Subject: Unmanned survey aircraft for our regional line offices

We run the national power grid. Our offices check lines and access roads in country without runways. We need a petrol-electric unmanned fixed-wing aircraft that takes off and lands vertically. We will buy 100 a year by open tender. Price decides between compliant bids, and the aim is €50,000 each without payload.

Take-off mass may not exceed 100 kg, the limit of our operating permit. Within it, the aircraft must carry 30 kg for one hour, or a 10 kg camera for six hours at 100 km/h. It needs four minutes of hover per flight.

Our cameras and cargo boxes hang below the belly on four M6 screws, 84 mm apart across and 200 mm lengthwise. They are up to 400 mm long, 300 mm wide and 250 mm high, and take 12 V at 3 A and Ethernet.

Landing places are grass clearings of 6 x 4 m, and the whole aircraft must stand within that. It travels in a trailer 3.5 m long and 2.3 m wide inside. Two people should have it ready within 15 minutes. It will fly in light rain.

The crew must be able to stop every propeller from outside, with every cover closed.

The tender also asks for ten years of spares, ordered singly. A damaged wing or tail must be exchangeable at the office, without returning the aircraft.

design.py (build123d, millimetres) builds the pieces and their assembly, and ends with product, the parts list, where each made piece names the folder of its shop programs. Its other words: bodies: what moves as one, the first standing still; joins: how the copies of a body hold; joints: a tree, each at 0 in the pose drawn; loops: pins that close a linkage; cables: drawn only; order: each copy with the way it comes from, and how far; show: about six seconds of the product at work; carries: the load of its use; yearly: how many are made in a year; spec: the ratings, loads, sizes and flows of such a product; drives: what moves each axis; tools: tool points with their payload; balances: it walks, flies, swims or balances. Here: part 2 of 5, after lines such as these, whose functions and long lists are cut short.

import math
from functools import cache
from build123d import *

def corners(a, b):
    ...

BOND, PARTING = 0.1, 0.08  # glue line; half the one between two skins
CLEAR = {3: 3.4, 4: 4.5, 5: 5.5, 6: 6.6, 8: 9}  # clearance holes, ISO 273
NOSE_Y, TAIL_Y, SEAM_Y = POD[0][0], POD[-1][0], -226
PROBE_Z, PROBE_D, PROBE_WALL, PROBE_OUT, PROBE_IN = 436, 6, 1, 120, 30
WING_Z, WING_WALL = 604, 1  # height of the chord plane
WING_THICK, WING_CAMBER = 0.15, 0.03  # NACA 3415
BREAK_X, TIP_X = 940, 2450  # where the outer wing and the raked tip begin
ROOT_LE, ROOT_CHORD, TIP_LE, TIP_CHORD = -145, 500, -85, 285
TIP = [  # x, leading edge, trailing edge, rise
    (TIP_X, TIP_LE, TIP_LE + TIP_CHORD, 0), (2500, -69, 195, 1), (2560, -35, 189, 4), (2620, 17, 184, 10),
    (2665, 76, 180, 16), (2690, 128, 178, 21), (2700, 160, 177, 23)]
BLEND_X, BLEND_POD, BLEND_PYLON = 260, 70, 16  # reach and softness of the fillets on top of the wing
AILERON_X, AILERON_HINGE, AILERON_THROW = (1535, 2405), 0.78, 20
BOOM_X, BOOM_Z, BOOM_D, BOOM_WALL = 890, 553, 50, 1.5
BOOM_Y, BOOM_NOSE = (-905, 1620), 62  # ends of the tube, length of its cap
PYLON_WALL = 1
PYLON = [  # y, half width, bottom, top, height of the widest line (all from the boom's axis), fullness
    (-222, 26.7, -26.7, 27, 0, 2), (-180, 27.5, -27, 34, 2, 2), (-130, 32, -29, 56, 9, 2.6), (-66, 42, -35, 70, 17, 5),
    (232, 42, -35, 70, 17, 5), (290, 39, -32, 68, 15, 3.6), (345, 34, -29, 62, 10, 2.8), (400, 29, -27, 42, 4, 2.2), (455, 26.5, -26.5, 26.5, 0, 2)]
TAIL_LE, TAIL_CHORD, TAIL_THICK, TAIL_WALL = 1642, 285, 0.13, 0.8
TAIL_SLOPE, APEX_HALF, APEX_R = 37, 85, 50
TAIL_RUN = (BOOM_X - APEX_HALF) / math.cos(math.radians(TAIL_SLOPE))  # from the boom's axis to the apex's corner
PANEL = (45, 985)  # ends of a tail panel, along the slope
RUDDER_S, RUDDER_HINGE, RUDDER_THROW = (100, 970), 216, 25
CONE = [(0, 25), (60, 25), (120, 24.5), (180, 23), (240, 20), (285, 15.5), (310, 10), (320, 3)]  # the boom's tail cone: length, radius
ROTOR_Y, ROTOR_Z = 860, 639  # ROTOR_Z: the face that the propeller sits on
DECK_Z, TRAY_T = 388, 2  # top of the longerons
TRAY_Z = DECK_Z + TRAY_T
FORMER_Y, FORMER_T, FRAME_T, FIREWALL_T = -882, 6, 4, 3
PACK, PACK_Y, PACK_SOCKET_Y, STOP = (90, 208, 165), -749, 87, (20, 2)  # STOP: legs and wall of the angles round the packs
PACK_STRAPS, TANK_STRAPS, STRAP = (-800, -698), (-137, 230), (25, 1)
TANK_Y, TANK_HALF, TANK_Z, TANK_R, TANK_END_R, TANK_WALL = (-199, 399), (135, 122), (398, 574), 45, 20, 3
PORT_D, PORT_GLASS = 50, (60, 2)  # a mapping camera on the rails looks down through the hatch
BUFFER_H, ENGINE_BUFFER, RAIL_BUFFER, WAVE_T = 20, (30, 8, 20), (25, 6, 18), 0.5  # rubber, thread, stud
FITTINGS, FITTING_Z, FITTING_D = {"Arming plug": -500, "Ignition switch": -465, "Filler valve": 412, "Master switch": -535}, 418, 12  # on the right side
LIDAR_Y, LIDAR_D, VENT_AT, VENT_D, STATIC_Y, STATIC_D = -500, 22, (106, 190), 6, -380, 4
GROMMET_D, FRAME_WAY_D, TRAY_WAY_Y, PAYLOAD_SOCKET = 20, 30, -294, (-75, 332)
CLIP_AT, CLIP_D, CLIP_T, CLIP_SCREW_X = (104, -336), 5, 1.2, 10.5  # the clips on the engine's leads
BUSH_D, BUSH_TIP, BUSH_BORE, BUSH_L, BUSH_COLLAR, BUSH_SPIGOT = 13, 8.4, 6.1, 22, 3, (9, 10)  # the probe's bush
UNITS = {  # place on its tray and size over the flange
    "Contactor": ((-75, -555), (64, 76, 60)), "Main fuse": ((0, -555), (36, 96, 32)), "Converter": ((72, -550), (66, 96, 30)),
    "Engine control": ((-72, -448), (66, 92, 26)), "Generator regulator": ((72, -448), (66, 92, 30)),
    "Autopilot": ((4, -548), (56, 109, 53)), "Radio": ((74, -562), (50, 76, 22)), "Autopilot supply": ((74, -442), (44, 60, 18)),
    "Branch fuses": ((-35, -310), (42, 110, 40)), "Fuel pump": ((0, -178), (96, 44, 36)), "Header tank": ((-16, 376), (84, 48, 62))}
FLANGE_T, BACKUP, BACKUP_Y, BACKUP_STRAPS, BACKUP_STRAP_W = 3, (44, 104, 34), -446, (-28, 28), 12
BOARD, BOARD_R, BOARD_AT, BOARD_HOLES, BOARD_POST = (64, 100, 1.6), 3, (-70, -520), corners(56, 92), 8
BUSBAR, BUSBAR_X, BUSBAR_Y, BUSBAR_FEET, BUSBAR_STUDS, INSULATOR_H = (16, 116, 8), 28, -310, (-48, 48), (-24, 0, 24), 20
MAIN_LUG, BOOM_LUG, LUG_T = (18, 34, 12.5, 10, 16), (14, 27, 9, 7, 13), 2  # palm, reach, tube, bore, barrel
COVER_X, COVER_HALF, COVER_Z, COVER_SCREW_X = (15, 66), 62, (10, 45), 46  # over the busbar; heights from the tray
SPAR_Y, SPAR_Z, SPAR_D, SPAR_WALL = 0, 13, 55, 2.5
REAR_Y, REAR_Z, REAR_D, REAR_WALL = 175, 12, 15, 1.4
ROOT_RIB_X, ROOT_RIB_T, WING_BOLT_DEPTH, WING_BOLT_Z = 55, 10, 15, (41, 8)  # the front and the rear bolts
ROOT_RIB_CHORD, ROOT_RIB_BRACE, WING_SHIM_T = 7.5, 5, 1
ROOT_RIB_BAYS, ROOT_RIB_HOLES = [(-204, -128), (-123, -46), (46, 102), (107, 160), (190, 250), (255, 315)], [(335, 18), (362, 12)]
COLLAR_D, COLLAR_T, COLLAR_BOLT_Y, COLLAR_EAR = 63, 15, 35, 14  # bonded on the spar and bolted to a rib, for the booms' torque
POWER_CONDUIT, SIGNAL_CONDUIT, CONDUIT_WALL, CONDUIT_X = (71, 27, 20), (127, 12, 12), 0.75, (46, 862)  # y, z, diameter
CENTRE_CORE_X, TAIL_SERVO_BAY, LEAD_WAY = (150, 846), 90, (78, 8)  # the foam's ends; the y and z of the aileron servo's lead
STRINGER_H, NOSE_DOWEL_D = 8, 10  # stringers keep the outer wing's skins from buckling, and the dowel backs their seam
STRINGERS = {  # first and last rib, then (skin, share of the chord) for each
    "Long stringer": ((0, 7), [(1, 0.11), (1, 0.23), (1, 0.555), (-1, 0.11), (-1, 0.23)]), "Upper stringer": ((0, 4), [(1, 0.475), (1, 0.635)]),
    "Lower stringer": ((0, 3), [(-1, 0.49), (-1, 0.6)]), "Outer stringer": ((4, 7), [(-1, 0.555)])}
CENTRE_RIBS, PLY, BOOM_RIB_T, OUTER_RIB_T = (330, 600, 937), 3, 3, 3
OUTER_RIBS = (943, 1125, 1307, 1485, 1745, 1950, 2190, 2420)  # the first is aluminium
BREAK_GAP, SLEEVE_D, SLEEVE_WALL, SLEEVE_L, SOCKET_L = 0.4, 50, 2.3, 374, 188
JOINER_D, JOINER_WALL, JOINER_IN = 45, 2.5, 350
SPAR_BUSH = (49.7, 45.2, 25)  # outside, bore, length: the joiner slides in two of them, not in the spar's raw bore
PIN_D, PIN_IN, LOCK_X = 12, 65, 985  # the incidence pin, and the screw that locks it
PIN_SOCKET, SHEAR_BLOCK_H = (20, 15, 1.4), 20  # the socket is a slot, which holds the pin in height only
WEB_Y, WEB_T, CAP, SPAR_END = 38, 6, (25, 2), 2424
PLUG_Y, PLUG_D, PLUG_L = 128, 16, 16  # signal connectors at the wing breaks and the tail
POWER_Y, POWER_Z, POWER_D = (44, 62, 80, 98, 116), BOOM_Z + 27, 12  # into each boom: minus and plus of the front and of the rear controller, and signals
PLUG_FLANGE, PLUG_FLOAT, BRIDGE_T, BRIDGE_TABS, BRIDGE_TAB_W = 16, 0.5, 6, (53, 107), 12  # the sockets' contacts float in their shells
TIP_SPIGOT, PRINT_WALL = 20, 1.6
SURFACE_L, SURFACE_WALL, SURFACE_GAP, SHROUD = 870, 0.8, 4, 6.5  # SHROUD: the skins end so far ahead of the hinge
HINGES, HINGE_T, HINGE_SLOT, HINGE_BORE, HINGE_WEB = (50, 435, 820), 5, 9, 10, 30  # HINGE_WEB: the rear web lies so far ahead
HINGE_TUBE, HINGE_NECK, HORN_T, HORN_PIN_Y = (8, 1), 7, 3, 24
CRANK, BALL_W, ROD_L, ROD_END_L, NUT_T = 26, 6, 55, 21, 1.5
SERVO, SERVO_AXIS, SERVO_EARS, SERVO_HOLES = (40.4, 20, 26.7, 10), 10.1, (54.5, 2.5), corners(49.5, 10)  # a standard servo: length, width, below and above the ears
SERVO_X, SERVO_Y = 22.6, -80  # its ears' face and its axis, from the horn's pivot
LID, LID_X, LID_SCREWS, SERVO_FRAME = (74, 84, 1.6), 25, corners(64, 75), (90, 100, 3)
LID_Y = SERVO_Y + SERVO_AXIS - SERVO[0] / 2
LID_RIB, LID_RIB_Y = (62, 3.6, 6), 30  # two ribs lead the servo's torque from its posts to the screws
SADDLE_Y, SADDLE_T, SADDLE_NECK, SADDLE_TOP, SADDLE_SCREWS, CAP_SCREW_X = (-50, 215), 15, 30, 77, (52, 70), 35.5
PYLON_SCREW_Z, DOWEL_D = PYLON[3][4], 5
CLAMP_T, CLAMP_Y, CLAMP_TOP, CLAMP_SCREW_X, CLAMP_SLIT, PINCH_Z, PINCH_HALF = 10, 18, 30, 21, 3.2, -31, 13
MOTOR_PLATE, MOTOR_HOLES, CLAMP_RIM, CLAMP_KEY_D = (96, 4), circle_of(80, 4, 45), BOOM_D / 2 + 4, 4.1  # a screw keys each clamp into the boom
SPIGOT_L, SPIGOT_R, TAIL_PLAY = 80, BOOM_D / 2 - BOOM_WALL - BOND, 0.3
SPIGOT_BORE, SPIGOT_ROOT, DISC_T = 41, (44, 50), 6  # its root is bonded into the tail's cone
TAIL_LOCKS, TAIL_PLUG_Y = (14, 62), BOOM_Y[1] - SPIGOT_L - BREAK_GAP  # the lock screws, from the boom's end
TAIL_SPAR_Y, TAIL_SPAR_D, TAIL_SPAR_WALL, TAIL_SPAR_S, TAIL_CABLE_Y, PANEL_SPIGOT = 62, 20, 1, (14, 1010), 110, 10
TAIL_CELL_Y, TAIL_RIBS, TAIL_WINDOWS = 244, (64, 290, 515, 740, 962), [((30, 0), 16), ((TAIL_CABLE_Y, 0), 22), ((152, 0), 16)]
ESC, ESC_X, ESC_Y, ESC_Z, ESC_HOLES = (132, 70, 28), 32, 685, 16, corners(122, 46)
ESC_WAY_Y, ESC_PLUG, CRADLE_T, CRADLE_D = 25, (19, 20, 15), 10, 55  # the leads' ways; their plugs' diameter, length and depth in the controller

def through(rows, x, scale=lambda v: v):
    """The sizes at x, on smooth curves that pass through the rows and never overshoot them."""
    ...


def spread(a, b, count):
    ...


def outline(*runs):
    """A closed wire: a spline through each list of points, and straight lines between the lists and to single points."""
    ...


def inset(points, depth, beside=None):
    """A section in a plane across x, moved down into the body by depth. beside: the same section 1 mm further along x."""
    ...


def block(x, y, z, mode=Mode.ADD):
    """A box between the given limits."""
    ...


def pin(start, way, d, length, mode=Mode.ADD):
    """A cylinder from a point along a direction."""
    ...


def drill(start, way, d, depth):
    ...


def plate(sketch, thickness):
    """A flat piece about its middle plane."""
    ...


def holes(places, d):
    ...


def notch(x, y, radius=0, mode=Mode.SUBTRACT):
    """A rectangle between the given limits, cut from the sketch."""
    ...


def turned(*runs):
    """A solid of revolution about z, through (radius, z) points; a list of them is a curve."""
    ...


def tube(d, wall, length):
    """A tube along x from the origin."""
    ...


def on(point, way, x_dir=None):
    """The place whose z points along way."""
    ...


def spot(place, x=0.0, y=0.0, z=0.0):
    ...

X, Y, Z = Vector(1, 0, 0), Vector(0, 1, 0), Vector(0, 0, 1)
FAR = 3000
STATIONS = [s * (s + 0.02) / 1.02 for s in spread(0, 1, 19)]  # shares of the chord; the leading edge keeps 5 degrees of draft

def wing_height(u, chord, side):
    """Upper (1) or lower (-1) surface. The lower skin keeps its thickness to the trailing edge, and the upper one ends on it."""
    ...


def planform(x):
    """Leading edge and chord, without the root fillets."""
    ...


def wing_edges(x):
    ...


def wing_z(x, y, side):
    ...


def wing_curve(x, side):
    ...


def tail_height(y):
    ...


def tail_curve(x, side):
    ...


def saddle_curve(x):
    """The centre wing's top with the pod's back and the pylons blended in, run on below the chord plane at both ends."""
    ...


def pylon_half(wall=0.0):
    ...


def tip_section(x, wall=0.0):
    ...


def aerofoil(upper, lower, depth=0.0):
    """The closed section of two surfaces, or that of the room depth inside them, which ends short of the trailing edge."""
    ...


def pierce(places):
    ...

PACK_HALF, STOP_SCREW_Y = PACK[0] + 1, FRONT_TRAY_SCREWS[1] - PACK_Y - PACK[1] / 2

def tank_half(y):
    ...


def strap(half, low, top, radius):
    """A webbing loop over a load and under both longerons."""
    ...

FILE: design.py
def make_pack_strap():
    return strap(PACK_HALF, DECK_Z - 8, TRAY_Z + PACK[2], 6)


def make_tank_strap(y):
    return strap(tank_half(y - STRAP[0] / 2), *TANK_Z, TANK_R)


def make_backup_strap():
    with BuildPart() as loop:
        with BuildSketch(Plane.XZ):
            for grow, mode in ((STRAP[1], Mode.ADD), (0, Mode.SUBTRACT)):
                notch((-BACKUP[0] / 2 - grow, BACKUP[0] / 2 + grow), (-TRAY_T - grow, BACKUP[2] + grow), 3 + grow, mode)
        extrude(amount=BACKUP_STRAP_W / 2, both=True)
    return loop.part


def make_probe_bush():
    d, length = BUSH_SPIGOT
    bore = BUSH_BORE / 2
    return turned((bore, -length), (d / 2 - 0.5, -length), (d / 2, 0.5 - length), (d / 2, 0), (BUSH_D / 2, 0), (BUSH_D / 2, BUSH_COLLAR), (BUSH_TIP / 2, BUSH_L), (bore, BUSH_L))


def make_pitot_probe():
    return tube(PROBE_D, PROBE_WALL, PROBE_OUT + PROBE_IN)


def make_busbar():
    with BuildSketch() as bar:
        RectangleRounded(*BUSBAR[:2], 3)
        holes([(0, y) for y in BUSBAR_FEET], CLEAR[5])
        holes([(0, y) for y in BUSBAR_STUDS], 8)
    return plate(bar.sketch, BUSBAR[2])


def make_busbar_cover():
    (left, right), (low, top) = COVER_X, COVER_Z
    with BuildPart() as cover:
        with BuildSketch(Plane.XY.offset(top)):
            notch(COVER_X, (-COVER_HALF, COVER_HALF), 4, Mode.ADD)
        extrude(amount=low - top)
        block((left + PRINT_WALL, right - PRINT_WALL), (PRINT_WALL - COVER_HALF, COVER_HALF - PRINT_WALL), (0, top - PRINT_WALL), Mode.SUBTRACT)
        for y, lug in zip(BUSBAR_STUDS, (MAIN_LUG, BOOM_LUG, BOOM_LUG)):  # the leads fill these slots
            block((right - 3, right), (y - 6.5, y + 6.5), (0, INSULATOR_H + BUSBAR[2] + lug[2] + 0.5), Mode.SUBTRACT)
        for y in BUSBAR_FEET:
            with Locations((COVER_SCREW_X, y, 0)):
                add(turned((CLEAR[4] / 2, 0), (6, 0), (6, top), (4.3, top), (4.3, 2), (CLEAR[4] / 2, 2)))
            drill((COVER_SCREW_X, y, 2), Z, 8.6, top)
    return cover.part


def make_servo_board():
    with BuildPart() as board:
        with BuildSketch():
            RectangleRounded(*BOARD[:2], BOARD_R)
            holes(BOARD_HOLES, 3.2)
        extrude(amount=BOARD[2])
    return board.part


# ======== Bought units in the pod ========
def make_pack():
    with BuildPart() as pack:
        Box(*PACK, align=(Align.CENTER, Align.CENTER, Align.MIN))
        fillet(pack.edges().filter_by(Axis.Y), 6)
        block((-16, 16), (PACK_SOCKET_Y - 8, PACK_SOCKET_Y + 8), (PACK[2], PACK[2] + 12))  # anti-spark socket
    return pack.part


def make_unit(name, sockets=2, fins=0, studs=False, aerials=False):
    """A cased unit on a flange with four holes."""
    w, l, h = UNITS[name][1]
    x, y = (w / 2, l / 2 - 9) if l > w else (w / 2 - 9, l / 2)
    with BuildPart() as unit:
        with BuildSketch():
            RectangleRounded(w, l, 4)
            holes(corners(w - 9, l - 9), CLEAR[3])
        extrude(amount=FLANGE_T)
        with BuildSketch():
            RectangleRounded(2 * x, 2 * y, 6)
        extrude(amount=h - 12 * studs)
        for k in range(fins):
            dx = (k - (fins - 1) / 2) * 7
            block((dx - 2, dx + 2), (-y, y), (h - 7, h), Mode.SUBTRACT)
        for dy in (y - 12, 12 - y)[:2 * studs]:
            pin((0, dy, h - 12), Z, 8, 12)
        for side in (1, -1)[:sockets]:
            block((8 - min(x, 22), min(x, 22) - 8), (side * y, side * (y + 6)), (8, 16))
        for dx in (14, -14)[:2 * aerials]:
            pin((dx, 16, h), Z, 9, 110)
    return unit.part


def make_backup_pack():
    with BuildPart() as pack:
        Box(*BACKUP, align=(Align.CENTER, Align.CENTER, Align.MIN))
        fillet(pack.edges().filter_by(Axis.Y), 3)
    return pack.part


def make_satellite_aerial():
    return turned((0, 0), (26, 0), (26, 10), (20, 16), (0, 16))


def make_airspeed_sensor():
    with BuildPart() as sensor:
        block((-15, 15), (-12, 12), (0, 12))
        for y in (5, -5):
            pin((15, y, 7), X, 3, 8)
    return sensor.part


def make_compass():
    with BuildPart() as compass:
        with BuildSketch():
            RectangleRounded(24, 24, 3)
        extrude(amount=8)
    return compass.part


def make_port_glass():
    return turned((0, 0), (PORT_GLASS[0] / 2, 0), (PORT_GLASS[0] / 2, PORT_GLASS[1]), (0, PORT_GLASS[1]))


def make_lidar():
    with BuildPart() as lidar:
        block((-14, 14), (-20, 20), (-28, 0))
        pin((0, 0, 0), Z, LIDAR_D - 1, 2)
    return lidar.part


def make_fitting(head, high):
    """A panel fitting with an M12 x 1 barrel."""
    return turned((0, -18), (FITTING_D / 2, -18), (FITTING_D / 2, 0), (8, 0), (8, 2), (head / 2, 2), (head / 2, high - 1), (head / 2 - 1, high), (0, high))


def make_vent():
    return turned((2, -16), (VENT_D / 2, -16), (VENT_D / 2, 0), (6, 0), (6, 2), (3, 6), (2, 6))


def make_static_port():
    return turned((0.75, -16), (STATIC_D / 2, -16), (STATIC_D / 2, 0), (6, 0), (5, 0.8), (0.75, 0.8))


def make_buffer(d, thread, stud, tapped_end=False):
    r = thread / 2
    end = BUFFER_H - thread if tapped_end else BUFFER_H + stud
    return turned((0, -stud), (r, -stud), (r, 0), (d / 2, 0), (d / 2, BUFFER_H), (r, BUFFER_H), (r, end), (0, end))


def make_cable_clip():
    r = CLIP_D / 2
    with BuildPart() as clip:
        with BuildSketch(Plane.XZ):
            notch((0, CLIP_SCREW_X + 5), (0, 2 * CLIP_T), mode=Mode.ADD)
            with Locations((0, r + CLIP_T)):
                Circle(r + CLIP_T)
                Circle(r, mode=Mode.SUBTRACT)
        extrude(amount=5, both=True)
        drill((CLIP_SCREW_X, 0, 0), Z, 4.4, 2 * CLIP_T)
    return clip.part


def make_insulator():
    return turned((0, 9), (2.5, 9), (2.5, 0), (8, 0), (9, INSULATOR_H / 2), (8, INSULATOR_H), (2.5, INSULATOR_H), (2.5, INSULATOR_H - 9), (0, INSULATOR_H - 9))


def make_cable_lug(palm, reach, d, bore, barrel):
    with BuildPart() as lug:
        with BuildSketch():
            Circle(palm / 2)
            notch((0, reach - barrel), (-d / 2 - 0.5, d / 2 + 0.5), mode=Mode.ADD)
            holes([(0, 0)], 8.4)
        extrude(amount=LUG_T)
        pin((reach, 0, d / 2), -X, d - 0.1, barrel + 2)
        drill((reach, 0, d / 2), -X, bore, barrel)
    return lug.part


def make_standoff(d, length, flats, stud):
    with BuildPart() as post:
        with BuildSketch():
            RegularPolygon(flats / 2, 6, major_radius=False)
        extrude(amount=length)
        pin((0, 0, 0), -Z, d, stud)
        drill((0, 0, length), -Z, d, 2 * d)
    return post.part


# ======== Centre wing ========
def mound(points, side, past):
    """A closed section under an open surface, run on past its edges: a skin is the difference of two such bodies."""
    x, slope = points[0].X, (points[-1] - points[-2]).normalized()
    end = points[-1] + slope * past
    floor = min(side * end.Z, 0) - past / 2
    return outline(points, end, (x, end.Y + 1, side * floor), (x, points[0].Y + 0.09 * floor, side * floor))


def mounds(curve, stations, side, wall, ruled=False):
    """The body under curve(x) at the stations. With wall: the room under its skin."""
    wires = [mound(inset(curve(x), side * wall, curve(x + 1)) if wall else curve(x), side, 24 if wall else 10) for x in stations]
    return Solid.make_loft(wires, ruled)


def drawn_out(body, x, length):
    """The end face at x, extruded along x."""
    return Solid.extrude(body.faces().sort_by(lambda f: abs(f.center().X - x))[0], X * length)


@cache
def centre_body(side, wall=0.0):
    curve, past = saddle_curve if side > 0 else lambda x: wing_curve(x, -1), 10 if wall else 5
    root = mounds(curve, spread(-BLEND_X - 10, BLEND_X + 10, 55 if side > 0 else 37), side, wall)
    if side < 0:
        return root.fuse(*[drawn_out(root, s * (BLEND_X + 10), s * (BREAK_X + past - BLEND_X - 10)) for s in (1, -1)])
    near = BOOM_X - 90
    pylons = [mounds(curve, [s * (near + 7.5 * k) for k in range(26 if wall else 25)], side, wall) for s in (1, -1)]
    return root.fuse(*[drawn_out(root, s * (BLEND_X + 10), s * (near - BLEND_X - 10)) for s in (1, -1)], *pylons)


def skin(body, room, side, plan):
    """The shell between two bodies, on one side of the chord plane and within a plan."""
    with BuildPart() as shell:
        add(body)
        extrude(plan.moved(Pos(0, 0, side * PARTING)), amount=200, dir=Z * side, mode=Mode.INTERSECT)
        add(room, mode=Mode.SUBTRACT)
    return shell.part


def make_centre_upper_skin():
    with BuildSketch() as plan:
        notch((-BREAK_X, BREAK_X), (SEAM_Y + BOND, TAIL_Y), mode=Mode.ADD)
    return skin(centre_body(1), centre_body(1, WING_WALL), 1, plan.sketch)


def centre_plan():
    tail = wing_edges(BREAK_X)[1] - 0.5
    with BuildSketch() as plan:
        add(Face(outline((BREAK_X, SEAM_Y), (BREAK_X, tail), [(x, wing_edges(x)[1] - 0.5) for x in spread(BLEND_X, -BLEND_X, 27)], (-BREAK_X, tail), (-BREAK_X, SEAM_Y))))
        for x in (BOOM_X, -BOOM_X):
            for y in SADDLE_Y:
                notch((x - PYLON[3][1], x + PYLON[3][1]), (y - SADDLE_T / 2 - 4, y + SADDLE_T / 2 + 4), 4.5)
            notch((x - POWER_D / 2 - 3, x + POWER_D / 2 + 3), (POWER_Y[0] - POWER_D / 2 - 3, POWER_Y[-1] + POWER_D / 2 + 3), 4.5)
    return plan.sketch


def make_centre_lower_skin():
    return skin(centre_body(-1), centre_body(-1, WING_WALL), -1, centre_plan())


def seen_along_x(wire):
    return Face(Plane.YZ.offset(wire.center().X).to_local_coords(wire))


def wing_rib(x):
    """The room inside the wing's skins at x, less the glue line."""
    return seen_along_x(aerofoil(wing_curve(x, 1), wing_curve(x, -1), WING_WALL + 1.5 * BOND))


def windows(x, places, rim=7, most=25):
    """Centres and diameters of round windows down the middle of a rib."""
    return [((y, (high + low) / 2), 2 * min(round((high - low) / 2 - rim), most)) for y in places for high, low in [(wing_z(x, y, 1), wing_z(x, y, -1))]]


def lighten(places):
    for centre, d in places:
        holes([centre], d)


CENTRE_WINDOWS, CONDUITS = windows(BREAK_X, (-112, -62, 70, 215, 255)), (POWER_CONDUIT, SIGNAL_CONDUIT)
COLLAR_BOLTS = [(SPAR_Y + y, SPAR_Z) for y in (COLLAR_BOLT_Y, -COLLAR_BOLT_Y)]


def spar_holes(collar=False):
    holes([(SPAR_Y, SPAR_Z)], SPAR_D + 2 * BOND)
    holes([(REAR_Y, REAR_Z)], REAR_D + 2 * BOND)
    if collar:
        holes(COLLAR_BOLTS, CLEAR[5])
        lighten([((y, z), d + 2 * BOND) for y, z, d in CONDUITS])


def make_root_rib():
    x, front, back = ROOT_RIB_X + ROOT_RIB_T / 2, SEAM_Y + FRAME_T / 2, TAIL_Y - FIREWALL_T - WING_SHIM_T
    top = [(p.Y, p.Z) for p in inset(saddle_curve(x), WING_WALL + 2 * BOND, saddle_curve(x + 1))]
    low = [(y, max(wing_z(x - dx, y, -1) for dx in (0, ROOT_RIB_T)) + WING_WALL + 2 * BOND) for y in spread(-120, 330, 10)]
    under = [(front + 20, WING_BOLT_Z[0] - 11), *low, (back - 24, 1)]
    with BuildSketch() as rib:
        add(Face(outline(top, (top[-1][0], WING_BOLT_Z[1] - 9), (back - 18, WING_BOLT_Z[1] - 9), under[-1], low[::-1], under[0], (top[0][0], WING_BOLT_Z[0] - 11))))
        notch((front, back), (-FAR, FAR), mode=Mode.INTERSECT)
        with BuildSketch(mode=Mode.SUBTRACT) as bays:  # each with a diagonal brace
            for k, (a, b) in enumerate(ROOT_RIB_BAYS):
                bay = [Vector(y, through(under, y)[0] + ROOT_RIB_CHORD) for y in (a, b)] + [Vector(y, through(top, y)[0] - ROOT_RIB_CHORD) for y in (b, a)]
                Polygon(*bay, align=None)
                foot, head = bay[k % 3 == 1::2]
                with Locations(Location((foot + head) / 2, math.degrees(math.atan2((head - foot).Y, (head - foot).X)))):
                    Rectangle((head - foot).length, ROOT_RIB_BRACE, mode=Mode.SUBTRACT)
            fillet(bays.vertices(), 3)
        for y, z, d in CONDUITS:
            with Locations((y, z)):
                Circle(d / 2 + ROOT_RIB_BRACE)
        lighten([((y, (through(under, y)[0] + through(top, y)[0]) / 2), d) for y, d in ROOT_RIB_HOLES])
        spar_holes(collar=True)
    with BuildPart() as piece:
        add(plate(rib.sketch, ROOT_RIB_T))
        drill((front, WING_BOLT_Z[0], 0), X, 5, WING_BOLT_DEPTH)
        drill((back, WING_BOLT_Z[1], 0), -X, 5, WING_BOLT_DEPTH)
    return piece.part


def make_centre_rib():
    with BuildSketch() as rib:
        add(wing_rib(BREAK_X))
        spar_holes()
        lighten(CENTRE_WINDOWS)
        holes([(PLUG_Y, REAR_Z)], PLUG_D + 2 * BOND)
    return plate(rib.sketch, PLY)


SADDLE_BOLTS = [(y, BOOM_Z - WING_Z + z) for y in SADDLE_Y for z in SADDLE_SCREWS]
BRIDGE_Z = POWER_Z + 10 + BRIDGE_T / 2


def make_boom_rib():
    with BuildSketch() as rib:
        add(wing_rib(BREAK_X))
        spar_holes(collar=True)
        lighten(windows(BREAK_X, (-98, 255), 7) + [((100, 22), 24), ((151, 16), 20), ((292, 5), 8)])
        holes(SADDLE_BOLTS, CLEAR[5])
        with Locations(*[(y, BRIDGE_Z - WING_Z) for y in BRIDGE_TABS]):
            Rectangle(BRIDGE_TAB_W + 2 * BOND, BRIDGE_T + 2 * BOND, mode=Mode.SUBTRACT)
    return plate(rib.sketch, BOOM_RIB_T)


def make_socket_plate():
    with BuildSketch() as bridge:
        notch((BOND - SADDLE_NECK, SADDLE_NECK - BOND), (POWER_Y[0] - 12, POWER_Y[-1] + 12), mode=Mode.ADD)
        with Locations(*[(0, y) for y in BRIDGE_TABS]):  # they locate it in the ribs
            Rectangle(2 * (SADDLE_NECK + BOOM_RIB_T), BRIDGE_TAB_W)
        holes([(0, y) for y in POWER_Y], POWER_D + 2 * BOND)
    return plate(bridge.sketch, BRIDGE_T)


def make_spar_collar():
    with BuildSketch() as profile:
        Circle(COLLAR_D / 2)
        SlotCenterToCenter(2 * COLLAR_BOLT_Y, COLLAR_EAR)
        fillet([v for v in profile.vertices() if abs(math.hypot(v.X, v.Y) - COLLAR_D / 2) < 0.01 and abs(v.Y) > 1], 3.1)
        holes([(0, 0)], SPAR_D + 2 * BOND)
    with BuildPart() as collar:
        add(plate(profile.sketch, COLLAR_T))
        with Locations((COLLAR_BOLT_Y, 0), (-COLLAR_BOLT_Y, 0)):
            Hole(2.5)
    return collar.part


def rib_gap(x, places):
    """What a rib takes from the foam, which runs on through its windows."""
    with BuildSketch(Plane.YZ.offset(x)) as gap:
        Rectangle(FAR, FAR)
        lighten([(centre, d - 2 * BOND) for centre, d in places])
    return gap.sketch


@cache
def make_centre_core():
    """Foam, injected bay by bay between film dams while the wing lies in its jig. It keeps the skins from buckling and backs their seam."""
    (root, end), straight = CENTRE_CORE_X, BLEND_X + 10
    flare = Solid.make_loft([aerofoil(wing_curve(x, 1), wing_curve(x, -1), WING_WALL + 2.5 * BOND) for x in spread(root, straight, 13)])
    with BuildPart() as core:
        add([flare, drawn_out(flare, straight, end - straight)])
        for x in CENTRE_RIBS[:-1]:
            extrude(rib_gap(x, CENTRE_WINDOWS), amount=PLY / 2 + BOND, both=True, mode=Mode.SUBTRACT)
        for y, z, d in ((SPAR_Y, SPAR_Z, SPAR_D), (REAR_Y, REAR_Z, REAR_D), *CONDUITS):
            drill((0, y, z), X, d + 2 * BOND, BREAK_X)
    return core.part


def make_conduit(conduit):
    return tube(conduit[2], CONDUIT_WALL, CONDUIT_X[1] - CONDUIT_X[0])


def make_main_spar():
    return tube(SPAR_D, SPAR_WALL, 2 * BREAK_X)


def make_rear_spar():
    return tube(REAR_D, REAR_WALL, 2 * BREAK_X)


def make_joiner_sleeve():
    return tube(SLEEVE_D, SLEEVE_WALL, SLEEVE_L)


def make_spar_bush():
    r, bore, length = SPAR_BUSH[0] / 2, SPAR_BUSH[1] / 2, SPAR_BUSH[2]
    return turned((bore, -length), (r, -length), (r, 0), (bore + 1, 0), (bore, -1))


def make_wing_joiner():
    return tube(JOINER_D, JOINER_WALL, 2 * JOINER_IN)


def make_incidence_pin():
    with BuildPart() as dowel:
        Cylinder(PIN_D / 2, 2 * PIN_IN)
        chamfer(dowel.edges().filter_by(GeomType.CIRCLE), 1)
        drill((-PIN_D, 0, LOCK_X - BREAK_X), X, 4, 2 * PIN_D)
    return dowel.part


def make_pin_socket():
    width, height, wall = PIN_SOCKET
    with BuildPart() as socket:
        with BuildSketch(Plane.YZ):
            Rectangle(width, height)
            Rectangle(width - 2 * wall, height - 2 * wall, mode=Mode.SUBTRACT)
        extrude(amount=SOCKET_L)
        drill((LOCK_X - BREAK_X - BREAK_GAP, 0, 0), -Z, CLEAR[5], height)  # the lock screw follows the pin
    return socket.part


def make_socket(d, nose, long, flange=False):
    """The fixed half of a blind-mate connector; it opens toward +z. A flange takes the force of mating into its plate."""
    bore, seat = nose / 2 + PLUG_FLOAT, POWER_Z - BRIDGE_Z + BRIDGE_T / 2 + BOND
    collar = [(d / 2, seat), (PLUG_FLANGE / 2, seat), (PLUG_FLANGE / 2, seat + 1.5), (d / 2, seat + 1.5)]
    return turned((0, -long), (d / 2, -long), *collar * flange, (d / 2, 0), (bore + 0.6, 0), (bore, -0.6), (bore, -9), (0, -9))


def make_plug(d, nose, long, flange=False):
    """A flange, bedded in filled epoxy on the boom, sets its depth and takes the force of mating."""
    seat = POWER_Z - BOOM_Z - BOOM_D / 2 - BOND
    collar = [(PLUG_FLANGE / 2, 0.4), (PLUG_FLANGE / 2, seat), (d / 2, seat)] if flange else [(d / 2, 0.4)]
    return turned((0, -8.6), (nose / 2 - 0.5, -8.6), (nose / 2, -8), (nose / 2, 0.4), *collar, (d / 2, long), (0, long))


# ======== Control surfaces: x runs along the hinge from the horn's end, y aft ========
def hinge_point(x):
    nose, chord = planform(x)
    return Vector(x, nose + AILERON_HINGE * chord, sum(wing_height(AILERON_HINGE, chord, side) for side in (1, -1)) / 2)


HINGE_WAY = (hinge_point(AILERON_X[1]) - hinge_point(AILERON_X[0])).normalized()
AILERON_AT = on(hinge_point(AILERON_X[0]), Z - HINGE_WAY * HINGE_WAY.Z, HINGE_WAY)  # in the wing
RUDDER_AT = Pos(RUDDER_S[0], RUDDER_HINGE, 0)  # in the tail panel


def in_aileron(x, y, side):
    """Height of the wing's surface over the hinge's plane."""
    p = spot(AILERON_AT, x, y)
    return wing_z(p.X, p.Y, side) - p.Z


def in_rudder(x, y, side):
    return side * tail_height(RUDDER_HINGE + y)


def aileron_size(x):
    """Nose radius and length from the hinge to the trailing edge."""
    p, way = spot(AILERON_AT, x), Plane(AILERON_AT).y_dir
    reach = (wing_edges(p.X)[1] - p.Y) / (way.Y + way.X * (ROOT_LE + ROOT_CHORD - TIP_LE - TIP_CHORD) / (TIP_X - BREAK_X))
    return (in_aileron(x, 0, 1) - in_aileron(x, 0, -1)) / 2, reach


def rudder_size(x):
    return tail_height(RUDDER_HINGE), TAIL_CHORD - RUDDER_HINGE


DROOP = -math.degrees(math.atan2(hinge_point(AILERON_X[0]).Z + 0.5, aileron_size(0)[1]))


def teardrop(size, depth=0.0, past=0.0):
    """Half a control surface's section, depth inside its skin: the points of its nose arc, and the end of its flank."""
    radius, reach = size
    tip = SURFACE_WALL + 2 * BOND
    lean = math.asin(radius / math.hypot(reach, tip)) - math.atan2(tip, reach)
    arc = [((radius - depth) * math.cos(a), (radius - depth) * math.sin(a)) for a in spread(math.pi, math.pi / 2 - lean, 3)]
    return arc, (reach + past, tip - depth / math.cos(lean) - past * math.tan(lean))


def surface_body(size, wall=0.0):
    wires, past = [], 16 if wall else 4
    for x in (-past, SURFACE_L + past):
        arc, end = teardrop(size(x), wall, past)
        corner = [Vector(x, *p) for p in (arc[2], end, (end[0] + 1, -past), (arc[0][0] - 0.09 * past, -past), arc[0])]
        wires.append(Wire([Edge.make_three_point_arc(*(Vector(x, *p) for p in arc)), *(Edge.make_line(a, b) for a, b in zip(corner, corner[1:]))]))
    return Solid.extrude(Face(wires[0]), X * (SURFACE_L + 2 * past)) if size(0) == size(1) else Solid.make_loft(wires, ruled=True)

def surface_plan(size):
    with BuildSketch() as plan:
        Polygon((BOND, -20), (SURFACE_L - BOND, -20), (SURFACE_L - BOND, size(SURFACE_L)[1]), (BOND, size(0)[1]), align=None)
        for x in HINGES:
            notch((x - HINGE_SLOT / 2, x + HINGE_SLOT / 2), (-40, -2), 4.2)
    return plan.sketch


@cache
def make_surface_skin(size):
    return skin(surface_body(size), surface_body(size, SURFACE_WALL), 1, surface_plan(size))


def surface_core(size):
    """The room inside a control surface, with the holes for its tube and the horn's pin."""
    arc, end = teardrop(size, SURFACE_WALL + BOND, -10)
    with BuildSketch() as core:
        with BuildLine():
            ThreePointArc(arc[2], arc[0], (arc[2][0], -arc[2][1]))
            Polyline((arc[2][0], -arc[2][1]), (end[0], -end[1]), end, arc[2])
        make_face()
        holes([(0, 0)], HINGE_TUBE[0] + BOND)
        holes([(HORN_PIN_Y, 0)], 3.1)
    return core.sketch


def make_surface_rib(size, x):
    return plate(surface_core(size(x + PLY / 2)), PLY)


def horn_eye(droop):
    return CRANK * math.sin(math.radians(-droop)), -CRANK * math.cos(math.radians(droop))


def make_horn(size, droop):
    eye = horn_eye(droop)
    with BuildSketch() as horn:
        add(surface_core(size(0)))
        Polygon((-7, -5.5), (eye[0] - 5, eye[1]), (eye[0] + 4.4, eye[1] - 2.2), (18, -3), align=None)
        with Locations(eye):
            Circle(5.1)
        holes([eye], 3)
        holes([(0, 0)], HINGE_TUBE[0] + BOND)
    return plate(horn.sketch, HORN_T)


def make_hinge_tube():
    return tube(*HINGE_TUBE, SURFACE_L + HORN_T)


def make_hinge_arm():
    back = PLY / 2 - HINGE_WEB
    with BuildSketch() as arm:
        Circle(7.5)
        notch((back - PLY - 3, 0), (-HINGE_NECK / 2, HINGE_NECK / 2), mode=Mode.ADD)
        Polygon((back, 8), (back, -8), (back + 3, -8), (back + 10, -HINGE_NECK / 2), (back + 10, HINGE_NECK / 2), (back + 3, 8), align=None)
        holes([(0, 0)], HINGE_BORE)
    return plate(arm.sketch, HINGE_T)


def make_hinge_bush():
    """Moulded oversize for its H7 seat, which leaves 0.08 of play on the ground tube; the next rib keeps it in."""
    bore, seat = HINGE_TUBE[0] / 2 + 0.06, HINGE_BORE / 2 + 0.02
    return turned((bore, -4.5), (4.6, -4.5), (seat, -3.7), (seat, 0), (7.5, 0), (7.5, 1), (bore, 1))


def rear_web(height, wall, ends, ribs):
    """The web ahead of a control surface: it slots over the ribs, and the hinge arms are bonded through it."""
    edges = [[(x, side * (min(side * height(x, dy - HINGE_WEB, side) for dy in (-PLY / 2, PLY / 2)) - wall - 1.5 * BOND)) for x in spread(*ends, 5)] for side in (1, -1)]
    with BuildSketch() as web:
        add(Face(outline(edges[0], edges[1][::-1])))
        for x in ribs:
            notch((x - PLY / 2 - 0.25, x + PLY / 2 + 0.25), (-50, BOND))
        for x in HINGES:
            notch((x - HINGE_T / 2 - BOND, x + HINGE_T / 2 + BOND), (-HINGE_NECK / 2 - BOND, HINGE_NECK / 2 + BOND))
    return plate(web.sketch, PLY)


def lid_place(height, wall):
    """The underside of a servo frame, where it rests in the lower skin; from the hinge."""
    front, back = (max(height(LID_X + dx, LID_Y + dy, -1) for dx in (-SERVO_FRAME[0] / 2, SERVO_FRAME[0] / 2)) for dy in (-SERVO_FRAME[1] / 2, SERVO_FRAME[1] / 2))
    return Pos(0, LID_Y, (front + back) / 2 + wall + 0.05) * Rot(math.degrees(math.atan2(back - front, SERVO_FRAME[1])), 0, 0)


AILERON_LID, RUDDER_LID = lid_place(in_aileron, WING_WALL), lid_place(in_rudder, TAIL_WALL)
SERVO_ON_LID = on((SERVO_X, SERVO_Y - LID_Y, SERVO[1] / 2 + 0.2), -X, Y)


def lid_window(place):
    middle, way = spot(place, LID_X), Plane(place).x_dir
    with Locations(Location((middle.X, middle.Y, 0), math.degrees(math.atan2(way.Y, way.X)))):
        RectangleRounded(LID[0] + 1.2, LID[1] + 1.2, 5.6, mode=Mode.SUBTRACT)


def make_servo_frame():
    with BuildSketch() as frame:
        RectangleRounded(*SERVO_FRAME[:2], 6)
        RectangleRounded(LID[0] - 8, LID[1] - 19, 3, mode=Mode.SUBTRACT)
        holes(LID_SCREWS, 3)
    return plate(frame.sketch, SERVO_FRAME[2])


def make_servo_lid():
    with BuildPart() as lid:
        with BuildSketch(), Locations((LID_X, 0)):
            RectangleRounded(*LID[:2], 5)
            holes(LID_SCREWS, CLEAR[3])
        extrude(amount=-LID[2])
        block((BALL_W - 1, BALL_W + 4), (-24, 24), (-LID[2], 0), Mode.SUBTRACT)  # the arm's slot, for either hand
        for side in (1, -1):
            block((SERVO_X, SERVO_X + 12), (side * (SERVO[0] / 2 + 0.4), side * LID_RIB_Y), (0, SERVO[1]))
        with BuildSketch(), Locations((LID_X, LID_RIB_Y), (LID_X, -LID_RIB_Y)):
            SlotOverall(*LID_RIB[:2])
        extrude(amount=LID_RIB[2])
        for y, z in SERVO_HOLES:
            drill((SERVO_X, y, z + SERVO[1] / 2 + 0.2), X, 2.4, 12)
    return lid.part


def make_servo_case():
    length, width, below, above = SERVO
    with BuildPart() as case:
        with BuildSketch(Plane.XY.offset(-below)), Locations((SERVO_AXIS - length / 2, 0)):
            RectangleRounded(length, width, 1.5)
        extrude(amount=below + above)
        with BuildSketch(), Locations((SERVO_AXIS - length / 2, 0)):
            RectangleRounded(SERVO_EARS[0], width, 1.5)
            holes(SERVO_HOLES, CLEAR[3])
        extrude(amount=SERVO_EARS[1])
        pin((0, 0, above), Z, 13, 1.6)
        drill((0, 0, above - 5), Z, 6, 7)
        block((SERVO_AXIS - length, SERVO_AXIS - length + 7), (-5, 5), (-23, -17), Mode.SUBTRACT)  # socket for the lead's latching plug
    return case.part


def make_servo_output():
    """The splined shaft with its aluminium arm, which points along +x."""
    top = SERVO_X - BALL_W
    with BuildPart() as output:
        pin((0, 0, SERVO[3] - 4.95), Z, 5.9, 9)
        with BuildSketch(Plane.XY.offset(top)):
            Circle(5.5)
            with Locations((CRANK / 2, 0)):
                SlotCenterToCenter(CRANK, 8)
            holes([(CRANK, 0)], 3)
        extrude(amount=-3)
    return output.part


def make_rod_end():
    with BuildPart() as eye:
        pin((0, -2.25, 0), Y, 12, 4.5)
        block((-3, 3), (-2.25, 2.25), (-11, 0))
        pin((0, 0, -ROD_END_L), Z, 6.5, 11)
        drill((0, 0, -ROD_END_L), Z, 3, 10)
        Sphere(4, mode=Mode.SUBTRACT)
    return eye.part


def make_rod_end_ball():
    with BuildPart() as ball:
        Sphere(3.97)
        Box(10, BALL_W, 10, mode=Mode.INTERSECT)
        drill((0, -5, 0), Y, 3.04, 10)
    return ball.part


# ======== Outer wing ========
OUTER_X = BREAK_X + BREAK_GAP


@cache
def outer_body(side, wall=0.0):
    def curve(x):
        f = (x - BREAK_X) / (TIP_X - BREAK_X)
        return [a + (b - a) * f for a, b in zip(wing_curve(BREAK_X, side), wing_curve(TIP_X, side))]
    past = 12 if wall else 5
    return mounds(curve, (BREAK_X - past, TIP_X + past), side, wall, ruled=True)


def surface_bay(place, side):
    """What a skin gives up to a control surface, and the lower one to its horn."""
    way, first, last = Plane(place).x_dir, -HORN_T - SURFACE_GAP / 2, SURFACE_L + SURFACE_GAP
    horn = [(first, -SHROUD)] if side > 0 else [(BALL_W / 2, -SHROUD), (BALL_W / 2, -18), (first, -18)]
    with BuildSketch() as bay:
        Polygon((first, 200), (last, 200), (last, -SHROUD), *horn, align=None)
        fillet(bay.vertices(), 1.6)
    return bay.sketch.moved(Location((place.position.X, place.position.Y, 0), math.degrees(math.atan2(way.Y, way.X))))


def outer_plan(side):
    spare = 8 if side > 0 else -0.3
    with BuildSketch() as plan:
        Polygon((OUTER_X, -200), (TIP_X - BOND, -200), (TIP_X - BOND, TIP_LE + TIP_CHORD + spare), (OUTER_X, ROOT_LE + ROOT_CHORD + spare), align=None)
        add(surface_bay(AILERON_AT, side), mode=Mode.SUBTRACT)
        if side < 0:
            lid_window(AILERON_AT * AILERON_LID)
            holes([(LOCK_X, REAR_Y)], 10)
    return plan.sketch


@cache
def make_outer_skin(side):
    return skin(outer_body(side), outer_body(side, WING_WALL), side, outer_plan(side))


def cap_z(x, side):
    """The outer face of a spar cap, which runs straight from root to tip."""
    a, b = (side * (min(side * wing_z(end, WEB_Y + dy, side) for dy in (-CAP[0] / 2, CAP[0] / 2)) - WING_WALL - BOND) for end in (OUTER_X, SPAR_END))
    return a + (b - a) * (x - OUTER_X) / (SPAR_END - OUTER_X)


def web_middle(x):
    return (cap_z(x, 1) + cap_z(x, -1)) / 2


def along_hinge(x):
    """How far along the hinge the rear web crosses x."""
    return (x - spot(AILERON_AT, 0, -HINGE_WEB).X) / HINGE_WAY.X


def outer_windows(x):
    web = spot(AILERON_AT, along_hinge(x), -HINGE_WEB)
    behind = [PLUG_Y + 4] * (web.Y > PLUG_Y + 30 and x > OUTER_RIBS[0])
    return windows(x, [0] * (x > OUTER_X + SLEEVE_L)) + windows(x, [planform(x)[0] + 0.16 * planform(x)[1], LEAD_WAY[0]] + behind, STRINGER_H + 6, 22)


def under_skin(x, side, share):
    """A point at the glue line under the outer wing's skin, and the way out of the wing there."""
    nose, chord = planform(x)
    out = Vector(0, wing_height(share - 0.001, chord, side) - wing_height(share + 0.001, chord, side), 0.002 * chord).normalized() * side
    return Vector(x, nose + share * chord, wing_height(share, chord, side)) - out * (WING_WALL + 1.5 * BOND), out


def stringer_place(ribs, side, share):
    """Its x runs along a stringer from the middle, and its y out of the wing."""
    (root, out), (end, _) = (under_skin(OUTER_RIBS[k], side, share) for k in ribs)
    return on((root + end) / 2, (end - root).cross(out), end - root)


def make_stringer(piece):
    first, last = (OUTER_RIBS[k] for k in STRINGERS[piece][0])
    with BuildSketch() as strip:
        Rectangle(last - first + OUTER_RIB_T, STRINGER_H, align=(Align.CENTER, Align.MAX))
    return plate(strip.sketch, PLY)


def nose_dowel_axis(x):
    return Vector(x, planform(x)[0] + WING_WALL + NOSE_DOWEL_D / 2 + 2.5 * BOND, 0)


def make_nose_dowel():
    with BuildPart() as dowel:
        Cylinder(NOSE_DOWEL_D / 2, OUTER_RIBS[-1] - OUTER_RIBS[0] + OUTER_RIB_T + 1)
    return dowel.part


def make_outer_rib(x):
    web, first = spot(AILERON_AT, along_hinge(x), -HINGE_WEB), x == OUTER_RIBS[0]
    with BuildSketch() as rib:
        add(wing_rib(x + OUTER_RIB_T / 2))
        if AILERON_X[0] < x < AILERON_X[1]:
            notch((web.Y + 10, FAR), (-50, 50))
        for side in (1, -1):
            notch((WEB_Y - CAP[0] / 2 - BOND, WEB_Y + CAP[0] / 2 + BOND), (cap_z(x, side) - side * (CAP[1] + BOND), side * 80))
        if not first:
            notch((web.Y - PLY / 2 - 0.25, web.Y + PLY / 2 + 0.25), (web.Z, 50))
        notch((WEB_Y - WEB_T / 2 - BOND, WEB_Y + WEB_T / 2 + BOND), (web_middle(x), 80))
        if x < OUTER_X + SLEEVE_L:
            holes([(SPAR_Y, SPAR_Z)], SLEEVE_D + 2 * BOND)
        if x < OUTER_X + SOCKET_L:
            with Locations((REAR_Y, REAR_Z)):
                Rectangle(PIN_SOCKET[0] + 2 * BOND, PIN_SOCKET[1] + 2 * BOND, mode=Mode.SUBTRACT)
        if first:
            holes([(PLUG_Y, REAR_Z)], PLUG_D + 2 * BOND)
        lighten(outer_windows(x))
        for (start, end), lines in STRINGERS.values():
            for p, out in (under_skin(x, *line) for line in lines if OUTER_RIBS[start] <= x <= OUTER_RIBS[end]):
                with Locations(Location((p.Y, p.Z, 0), math.degrees(math.atan2(out.Z, out.Y)))):
                    Rectangle(2 * (STRINGER_H + BOND), PLY + 3 * BOND, mode=Mode.SUBTRACT)
        with Locations((nose_dowel_axis(x).Y - NOSE_DOWEL_D, nose_dowel_axis(x).Z)):
            SlotCenterToCenter(2 * NOSE_DOWEL_D, NOSE_DOWEL_D + 3 * BOND, mode=Mode.SUBTRACT)
    return plate(rib.sketch, OUTER_RIB_T)


WEB_HOLES, WEB_HOLE_D = [(x, web_middle(x)) for a, b in zip(OUTER_RIBS[3:], OUTER_RIBS[4:]) for x in spread(a, b, 5)[1:-1]], 16


def make_main_web():
    with BuildSketch() as web:
        Polygon(*[(x, cap_z(x, side) - side * (CAP[1] + BOND)) for x, side in ((OUTER_X, -1), (SPAR_END, -1), (SPAR_END, 1), (OUTER_X, 1))], align=None)
        for x in OUTER_RIBS:
            notch((x - OUTER_RIB_T / 2 - BOND - 2 * (x == OUTER_RIBS[0]), x + OUTER_RIB_T / 2 + BOND + 3 * (x == OUTER_RIBS[-1])), (-80, web_middle(x) + BOND))
        holes(WEB_HOLES, WEB_HOLE_D)
    return plate(web.sketch, WEB_T)


SHEAR_BLOCK_L = OUTER_RIBS[1] - OUTER_RIBS[0] - OUTER_RIB_T - 2 * BOND


def make_shear_block():
    """Bonded between the joiner's sleeve and the main web, from rib to rib."""
    with BuildPart() as shear:
        with BuildSketch(Plane.YZ):
            notch((SLEEVE_D / 2 - 1.5, WEB_Y - WEB_T / 2 - BOND - SPAR_Y), (-SHEAR_BLOCK_H / 2, SHEAR_BLOCK_H / 2), mode=Mode.ADD)
            holes([(0, 0)], SLEEVE_D + 2 * BOND)
        extrude(amount=SHEAR_BLOCK_L / 2, both=True)
    return shear.part


def make_wing_rear_web():
    return rear_web(in_aileron, WING_WALL, (along_hinge(OUTER_RIBS[0] + 4), along_hinge(SPAR_END + 4)), [along_hinge(x) for x in OUTER_RIBS[1:]])


def make_spar_cap():
    with BuildPart() as cap:
        block((0, SPAR_END - OUTER_X), (-CAP[0] / 2, CAP[0] / 2), (-CAP[1] / 2, CAP[1] / 2))
    return cap.part


@cache
def make_wing_tip():
    span = TIP[-1][0] - TIP_X
    with BuildPart() as tip:
        add(Solid.make_loft([tip_section(TIP_X + span * math.sin(a) / math.sin(1.4)) for a in spread(0, 1.4, 12)]))
        extrude(Face(tip_section(TIP_X, WING_WALL + BOND)), amount=TIP_SPIGOT, dir=-X)
        start = tip_section(TIP_X, WING_WALL + PRINT_WALL + 0.6)
        rooms = [tip_section(TIP_X + dx, PRINT_WALL + 0.2) for dx in (40, 80, 120, 160, 195)]
        nose, tail, rise = through(TIP, TIP_X + 235)
        centre = Vector(TIP_X + 235, (nose + tail) / 2, rise + WING_CAMBER * (tail - nose))  # the room tapers out, and so prints without support
        peak = rooms[-1].scale(0.1)
        peak = peak.moved(Pos(centre - peak.bounding_box().center()))
        add(Solid.make_loft([start.moved(Pos(-TIP_SPIGOT - 1, 0, 0)), start.moved(Pos(4, 0, 0)), *rooms, peak], ruled=True), mode=Mode.SUBTRACT)
    return tip.part


# ======== Tail: x runs up a panel from the boom's axis, y aft from the leading edge ========
@cache
def tail_body(side, wall=0.0):
    past = 12 if wall else 5
    points = tail_curve(PANEL[0] - past, side)
    return Solid.extrude(Face(mound(inset(points, side * wall) if wall else points, side, 2 * past)), X * (PANEL[1] - PANEL[0] + 2 * past))


def tail_plan(side):
    with BuildSketch() as plan:
        notch((PANEL[0] + BOND, PANEL[1] - BOND), (-20, TAIL_CHORD - 0.3), mode=Mode.ADD)
        add(surface_bay(RUDDER_AT, side), mode=Mode.SUBTRACT)
        if side < 0:
            lid_window(RUDDER_AT * RUDDER_LID)
    return plan.sketch


@cache
def make_tail_skin(side):
    return skin(tail_body(side), tail_body(side, TAIL_WALL), side, tail_plan(side))


def tail_face(x, depth=0.0):
    return Face(aerofoil(tail_curve(x, 1), tail_curve(x, -1), depth))


def make_tail_spar():
    return tube(TAIL_SPAR_D, TAIL_SPAR_WALL, TAIL_SPAR_S[1] - TAIL_SPAR_S[0])


def make_tail_rib():
    web = RUDDER_HINGE - HINGE_WEB
    with BuildSketch() as rib:
        add(seen_along_x(tail_face(0, TAIL_WALL + 1.5 * BOND).outer_wire()))
        notch((web + 10, FAR), (-50, 50))
        notch((web - PLY / 2 - BOND, web + PLY / 2 + BOND), (0, 50))
        holes([(TAIL_SPAR_Y, 0)], TAIL_SPAR_D + 2 * BOND)
        lighten(TAIL_WINDOWS)
    return plate(rib.sketch, PLY)


def clear_of_web(hinge):
    """The room that a core leaves to the rear web, the hinge arms' ends and all behind them."""
    front = -HINGE_WEB - PLY / 2 - BOND
    with BuildPart() as room:
        block((-FAR, FAR), (front, 300), (-100, 100))
        for x in HINGES:
            block((x - HINGE_T, x + HINGE_T), (front - 4, front), (-HINGE_NECK, HINGE_NECK))
    return room.part.moved(hinge)


@cache
def make_tail_core():
    """Foam, injected as in the centre wing."""
    root, end = TAIL_RIBS[0] + PLY / 2 + BOND, TAIL_RIBS[-1] - PLY / 2 - BOND
    behind = clear_of_web(RUDDER_AT)
    with BuildPart() as core:
        extrude(tail_face(root, TAIL_WALL + BOND), amount=end - root, dir=X)
        add(behind, mode=Mode.SUBTRACT)
        for s in TAIL_RIBS[1:-1]:
            extrude(rib_gap(s, TAIL_WINDOWS), amount=PLY / 2 + BOND, both=True, mode=Mode.SUBTRACT)
        drill((0, TAIL_SPAR_Y, 0), X, TAIL_SPAR_D + 2 * BOND, PANEL[1])
        block((0, RUDDER_S[0] + TAIL_SERVO_BAY), (TAIL_SPAR_Y + 5, FAR), (-50, 50), Mode.SUBTRACT)
    return core.part


def make_tail_rear_web():
    return rear_web(in_rudder, TAIL_WALL, (TAIL_RIBS[0] - 8 - RUDDER_S[0], TAIL_RIBS[-1] + 10 - RUDDER_S[0]), [s - RUDDER_S[0] for s in TAIL_RIBS])


PANEL_AT = Pos(-BOOM_X, TAIL_LE, BOOM_Z) * Rot(0, -TAIL_SLOPE, 0)  # the right panel


def tail_cells():
    """The rooms in a printed length of the tail, ahead of its spar and behind it. Their gables print without support."""
    with BuildSketch() as cells:
        add(seen_along_x(tail_face(0, TAIL_WALL + PRINT_WALL).outer_wire()))
        gable, floor = TAIL_SPAR_Y - TAIL_SPAR_D / 2 - 2, TAIL_SPAR_Y + 0.8 * TAIL_SPAR_D
        Polygon((gable, 0), (gable - 30, -30), (floor, -30), (floor, 30), (gable - 30, 30), align=None, mode=Mode.SUBTRACT)
        Polygon((TAIL_CELL_Y, 0), (TAIL_CELL_Y - 30, -30), (FAR, 0), (TAIL_CELL_Y - 30, 30), align=None, mode=Mode.SUBTRACT)
    return cells.sketch


def spar_bore(s):
    """The teardrop that takes a tail spar's end, at s along the panel."""
    r = TAIL_SPAR_D / 2 + BOND
    with BuildSketch(Plane.YZ.offset(s)) as bore, Locations((TAIL_SPAR_Y, 0)):
        Circle(r)
        Rectangle(r, r, rotation=-45, align=Align.MIN)
    return bore.sketch


@cache
def make_tail_socket():
    """The right boom's tail cone with the root of its panel, in the panel's frame."""
    end, seat, deep = BOOM_Y[1] - TAIL_LE, SPIGOT_ROOT[0] / 2 + BOND, SPIGOT_ROOT[1] + BOND
    cone = turned((0, 0), [(r, z) for z, r in CONE], (0, CONE[-1][0]))
    room = turned((0, 0), (seat, 0), (seat, deep), (21, deep + 1.1), (21, 57), (9, 69), (9, 99), (22, 112), (20.8, 180), (17.8, 240), (13.3, 284), (0, 304))
    with BuildPart() as socket:
        add(on((0, end, 0), Y, -X) * cone)
        extrude(tail_face(0), amount=PANEL[0], dir=X)
        extrude(tail_face(PANEL[0], TAIL_WALL + BOND), amount=PANEL_SPIGOT, dir=X)
        add(on((0, end, 0), Y, -X) * room, mode=Mode.SUBTRACT)
        extrude(spar_bore(TAIL_SPAR_S[0] - BOND), amount=60, dir=X, mode=Mode.SUBTRACT)
        drill((0, TAIL_CABLE_Y, 0), X, 16, 60)
        extrude(Plane.YZ.offset(BOOM_D / 2 + 2) * tail_cells(), amount=PANEL[0], dir=X, mode=Mode.SUBTRACT)
    return socket.part


TAIL_SPIGOT_D = BOOM_D - 2 * BOOM_WALL - TAIL_PLAY


def make_tail_spigot():
    """It slides into the boom toward -z, and two screws draw it against the tube's floor."""
    r, root, bore = TAIL_SPIGOT_D / 2, SPIGOT_ROOT[0] / 2, SPIGOT_BORE / 2
    with BuildPart() as spigot:
        add(turned((bore, -SPIGOT_L), (r - 1, -SPIGOT_L), (r, 1 - SPIGOT_L), (r, 0), (root, 0), (root, SPIGOT_ROOT[1] - 0.5), (root - 0.5, SPIGOT_ROOT[1]), (bore, SPIGOT_ROOT[1])))
        for z in TAIL_LOCKS:
            drill((0, 0, -z), Y, 5, BOOM_D)
    return spigot.part


APEX_SETBACK = APEX_R * math.tan(math.radians(TAIL_SLOPE / 2))
APEX_Z = BOOM_Z + TAIL_RUN * math.sin(math.radians(TAIL_SLOPE))


def make_tail_apex():
    panel, flat = Pos(0, -TAIL_LE, -APEX_Z) * PANEL_AT, APEX_HALF - APEX_SETBACK
    with BuildSketch(Plane.YZ) as hollow:
        add(seen_along_x(tail_face(0).outer_wire()))
        add(tail_cells(), mode=Mode.SUBTRACT)
    with BuildSketch(Plane.YZ) as top:
        add(hollow.sketch_local)
        add(Plane.YZ.to_local_coords(spar_bore(0)), mode=Mode.SUBTRACT)
    with BuildPart() as apex:
        extrude(top.sketch, amount=flat, dir=-X)
        revolve(hollow.sketch.moved(Pos(-flat, 0, 0)), Axis((-flat, 0, -APEX_R), -Y), TAIL_SLOPE)
        way = Plane(panel).x_dir
        extrude(hollow.sketch.moved(panel * Pos(PANEL[1], 0, 0)), amount=TAIL_RUN - APEX_SETBACK - PANEL[1], dir=way)
        spigot = tail_face(0, TAIL_WALL + BOND)
        extrude((spigot & hollow.sketch).moved(panel * Pos(PANEL[1], 0, 0)), amount=PANEL_SPIGOT, dir=-way)
        extrude(spigot.moved(panel * Pos(PANEL[1] - PANEL_SPIGOT, 0, 0)), amount=2, dir=way)  # an end rib ties the two walls together
        for y in (TAIL_WINDOWS[0][0][0], TAIL_CABLE_Y):  # vents
            drill(spot(panel, PANEL[1] - PANEL_SPIGOT, y), way, 4, 3)
        extrude(spar_bore(TAIL_SPAR_S[1] + BOND).moved(panel), amount=60, dir=-way, mode=Mode.SUBTRACT)
        mirror(about=Plane.YZ)
    return apex.part


# ======== Booms: y along the tube, from the aircraft's own origin ========
def boom_holes(side):
    """Place, direction into the tube and diameter; side 1 is the left boom."""
    return [*((y, -Z, DOWEL_D + 0.1) for y in SADDLE_Y), *((y, -Z, POWER_D + 2 * BOND) for y in POWER_Y), *((BOOM_Y[1] - y, Z, CLEAR[5]) for y in TAIL_LOCKS),
            *((y, -Z, GROMMET_D) for y in (ROTOR_Y, -ROTOR_Y)), *((y + dy, -X, CLAMP_KEY_D) for y, dy in corners(2 * ROTOR_Y, 2 * CLAMP_Y)),
            *((y + dy, X * side, GROMMET_D) for y, dy in corners(2 * ESC_Y, 2 * ESC_WAY_Y))]


def make_boom(side):
    with BuildPart() as boom:
        with BuildSketch(Plane.XZ.offset(-BOOM_Y[1])):
            Circle(BOOM_D / 2)
            Circle(BOOM_D / 2 - BOOM_WALL, mode=Mode.SUBTRACT)
        extrude(amount=BOOM_Y[1] - BOOM_Y[0])
        for y, way, d in boom_holes(side):
            drill((0, y, 0), -way, d, BOOM_D)
    return boom.part


NOSE_SPIGOT, NOSE_BORE = 16, (25, 45)
NOSE_CURVE = [(BOOM_D / 2 * math.cos(a), BOOM_NOSE * math.sin(a)) for a in spread(0, 1.48, 9)]


def make_boom_nose():
    r, (d, depth) = SPIGOT_R, NOSE_BORE
    floor = depth - NOSE_SPIGOT
    return turned((d / 2, -NOSE_SPIGOT), (r - 1, -NOSE_SPIGOT), (r, 1 - NOSE_SPIGOT), (r, 0), NOSE_CURVE, (0, NOSE_CURVE[-1][1]), (0, floor + 0.3 * d), (d / 2, floor))


def make_plug_disc(radius):
    with BuildSketch() as disc:
        Circle(radius)
        holes([(0, 0)], PLUG_D + 2 * BOND)
    return plate(disc.sketch, DISC_T)


SADDLE_HALF, SPLIT, CAP_EAR, CAP_RING = PYLON[3][1] - PYLON_WALL - 0.05, 0.2, 8, 5


def inside_corners(sketch, places, radius):
    fillet([v for v in sketch.vertices() if any(math.dist((abs(v.X), v.Y), p) < 0.01 for p in places)], radius)


def make_boom_saddle():
    shoulder = PYLON_SCREW_Z + 6
    with BuildSketch() as profile:
        notch((-SADDLE_HALF, SADDLE_HALF), (SPLIT, shoulder), 1, Mode.ADD)
        notch((-SADDLE_NECK, SADDLE_NECK), (10, SADDLE_TOP), 1, Mode.ADD)
        inside_corners(profile, [(SADDLE_NECK, shoulder)], 4.5)
        holes([(0, 0)], BOOM_D)
        holes([(0, 58)], 24)
    with BuildPart() as saddle:
        add(plate(profile.sketch, SADDLE_T))
        for start, way, d, depth in SADDLE_HOLES:
            drill(start, way, d, depth)
    return saddle.part


SADDLE_HOLES = [((0, BOOM_D / 2 - 1, 0), Y, DOWEL_D - 0.03, 13)] + [hole for s in (1, -1) for hole in (
    ((s * CAP_SCREW_X, SPLIT, 0), Y, 5, 11), ((s * SADDLE_HALF, PYLON_SCREW_Z, 0), X * -s, 3, 8), *(((s * SADDLE_NECK, z, 0), X * -s, 5, 12) for z in SADDLE_SCREWS))]


def make_boom_cap():
    rim, half = BOOM_D / 2 + CAP_RING, CAP_SCREW_X + 5
    with BuildSketch() as profile:
        Circle(rim)
        notch((-FAR, FAR), (-SPLIT - CAP_EAR, FAR))
        notch((-half, half), (-SPLIT - CAP_EAR, -SPLIT), 1, Mode.ADD)
        inside_corners(profile, [(math.sqrt(rim ** 2 - (SPLIT + CAP_EAR) ** 2), -SPLIT - CAP_EAR)], 3.1)
        holes([(0, 0)], BOOM_D)
    with BuildPart() as cap:
        add(plate(profile.sketch, SADDLE_T))
        for x in (CAP_SCREW_X, -CAP_SCREW_X):
            drill((x, 0, 0), -Y, CLEAR[5], 12)
    return cap.part


def pylon_plan():
    """A pylon fairing seen along x: it ends under the wing."""
    top, drop = WING_Z - BOOM_Z - BOND, WING_Z - BOOM_Z - 0.6
    seat = [(p.Y - 1.2 * (1 - u), p.Z + drop) for p, u in zip(wing_curve(BOOM_X, -1), STATIONS)]
    with BuildSketch() as plan:
        notch((PYLON[0][0], PYLON[-1][0]), (-50, top), mode=Mode.ADD)
        add(Face(outline(seat, (seat[-1][0] + 20, top + 3), (seat[0][0], top + 3))), mode=Mode.SUBTRACT)
    return plan.sketch


PYLON_HOLES = [(on((PYLON[3][1], y, PYLON_SCREW_Z), X), CLEAR[3]) for y in SADDLE_Y]


@cache
def make_pylon_half():
    with BuildPart() as half:
        add(pylon_half())
        extrude(Plane.YZ.offset(BOND) * pylon_plan(), amount=100, dir=X, mode=Mode.INTERSECT)
        add(pylon_half(PYLON_WALL), mode=Mode.SUBTRACT)
        pierce(PYLON_HOLES)
    return half.part
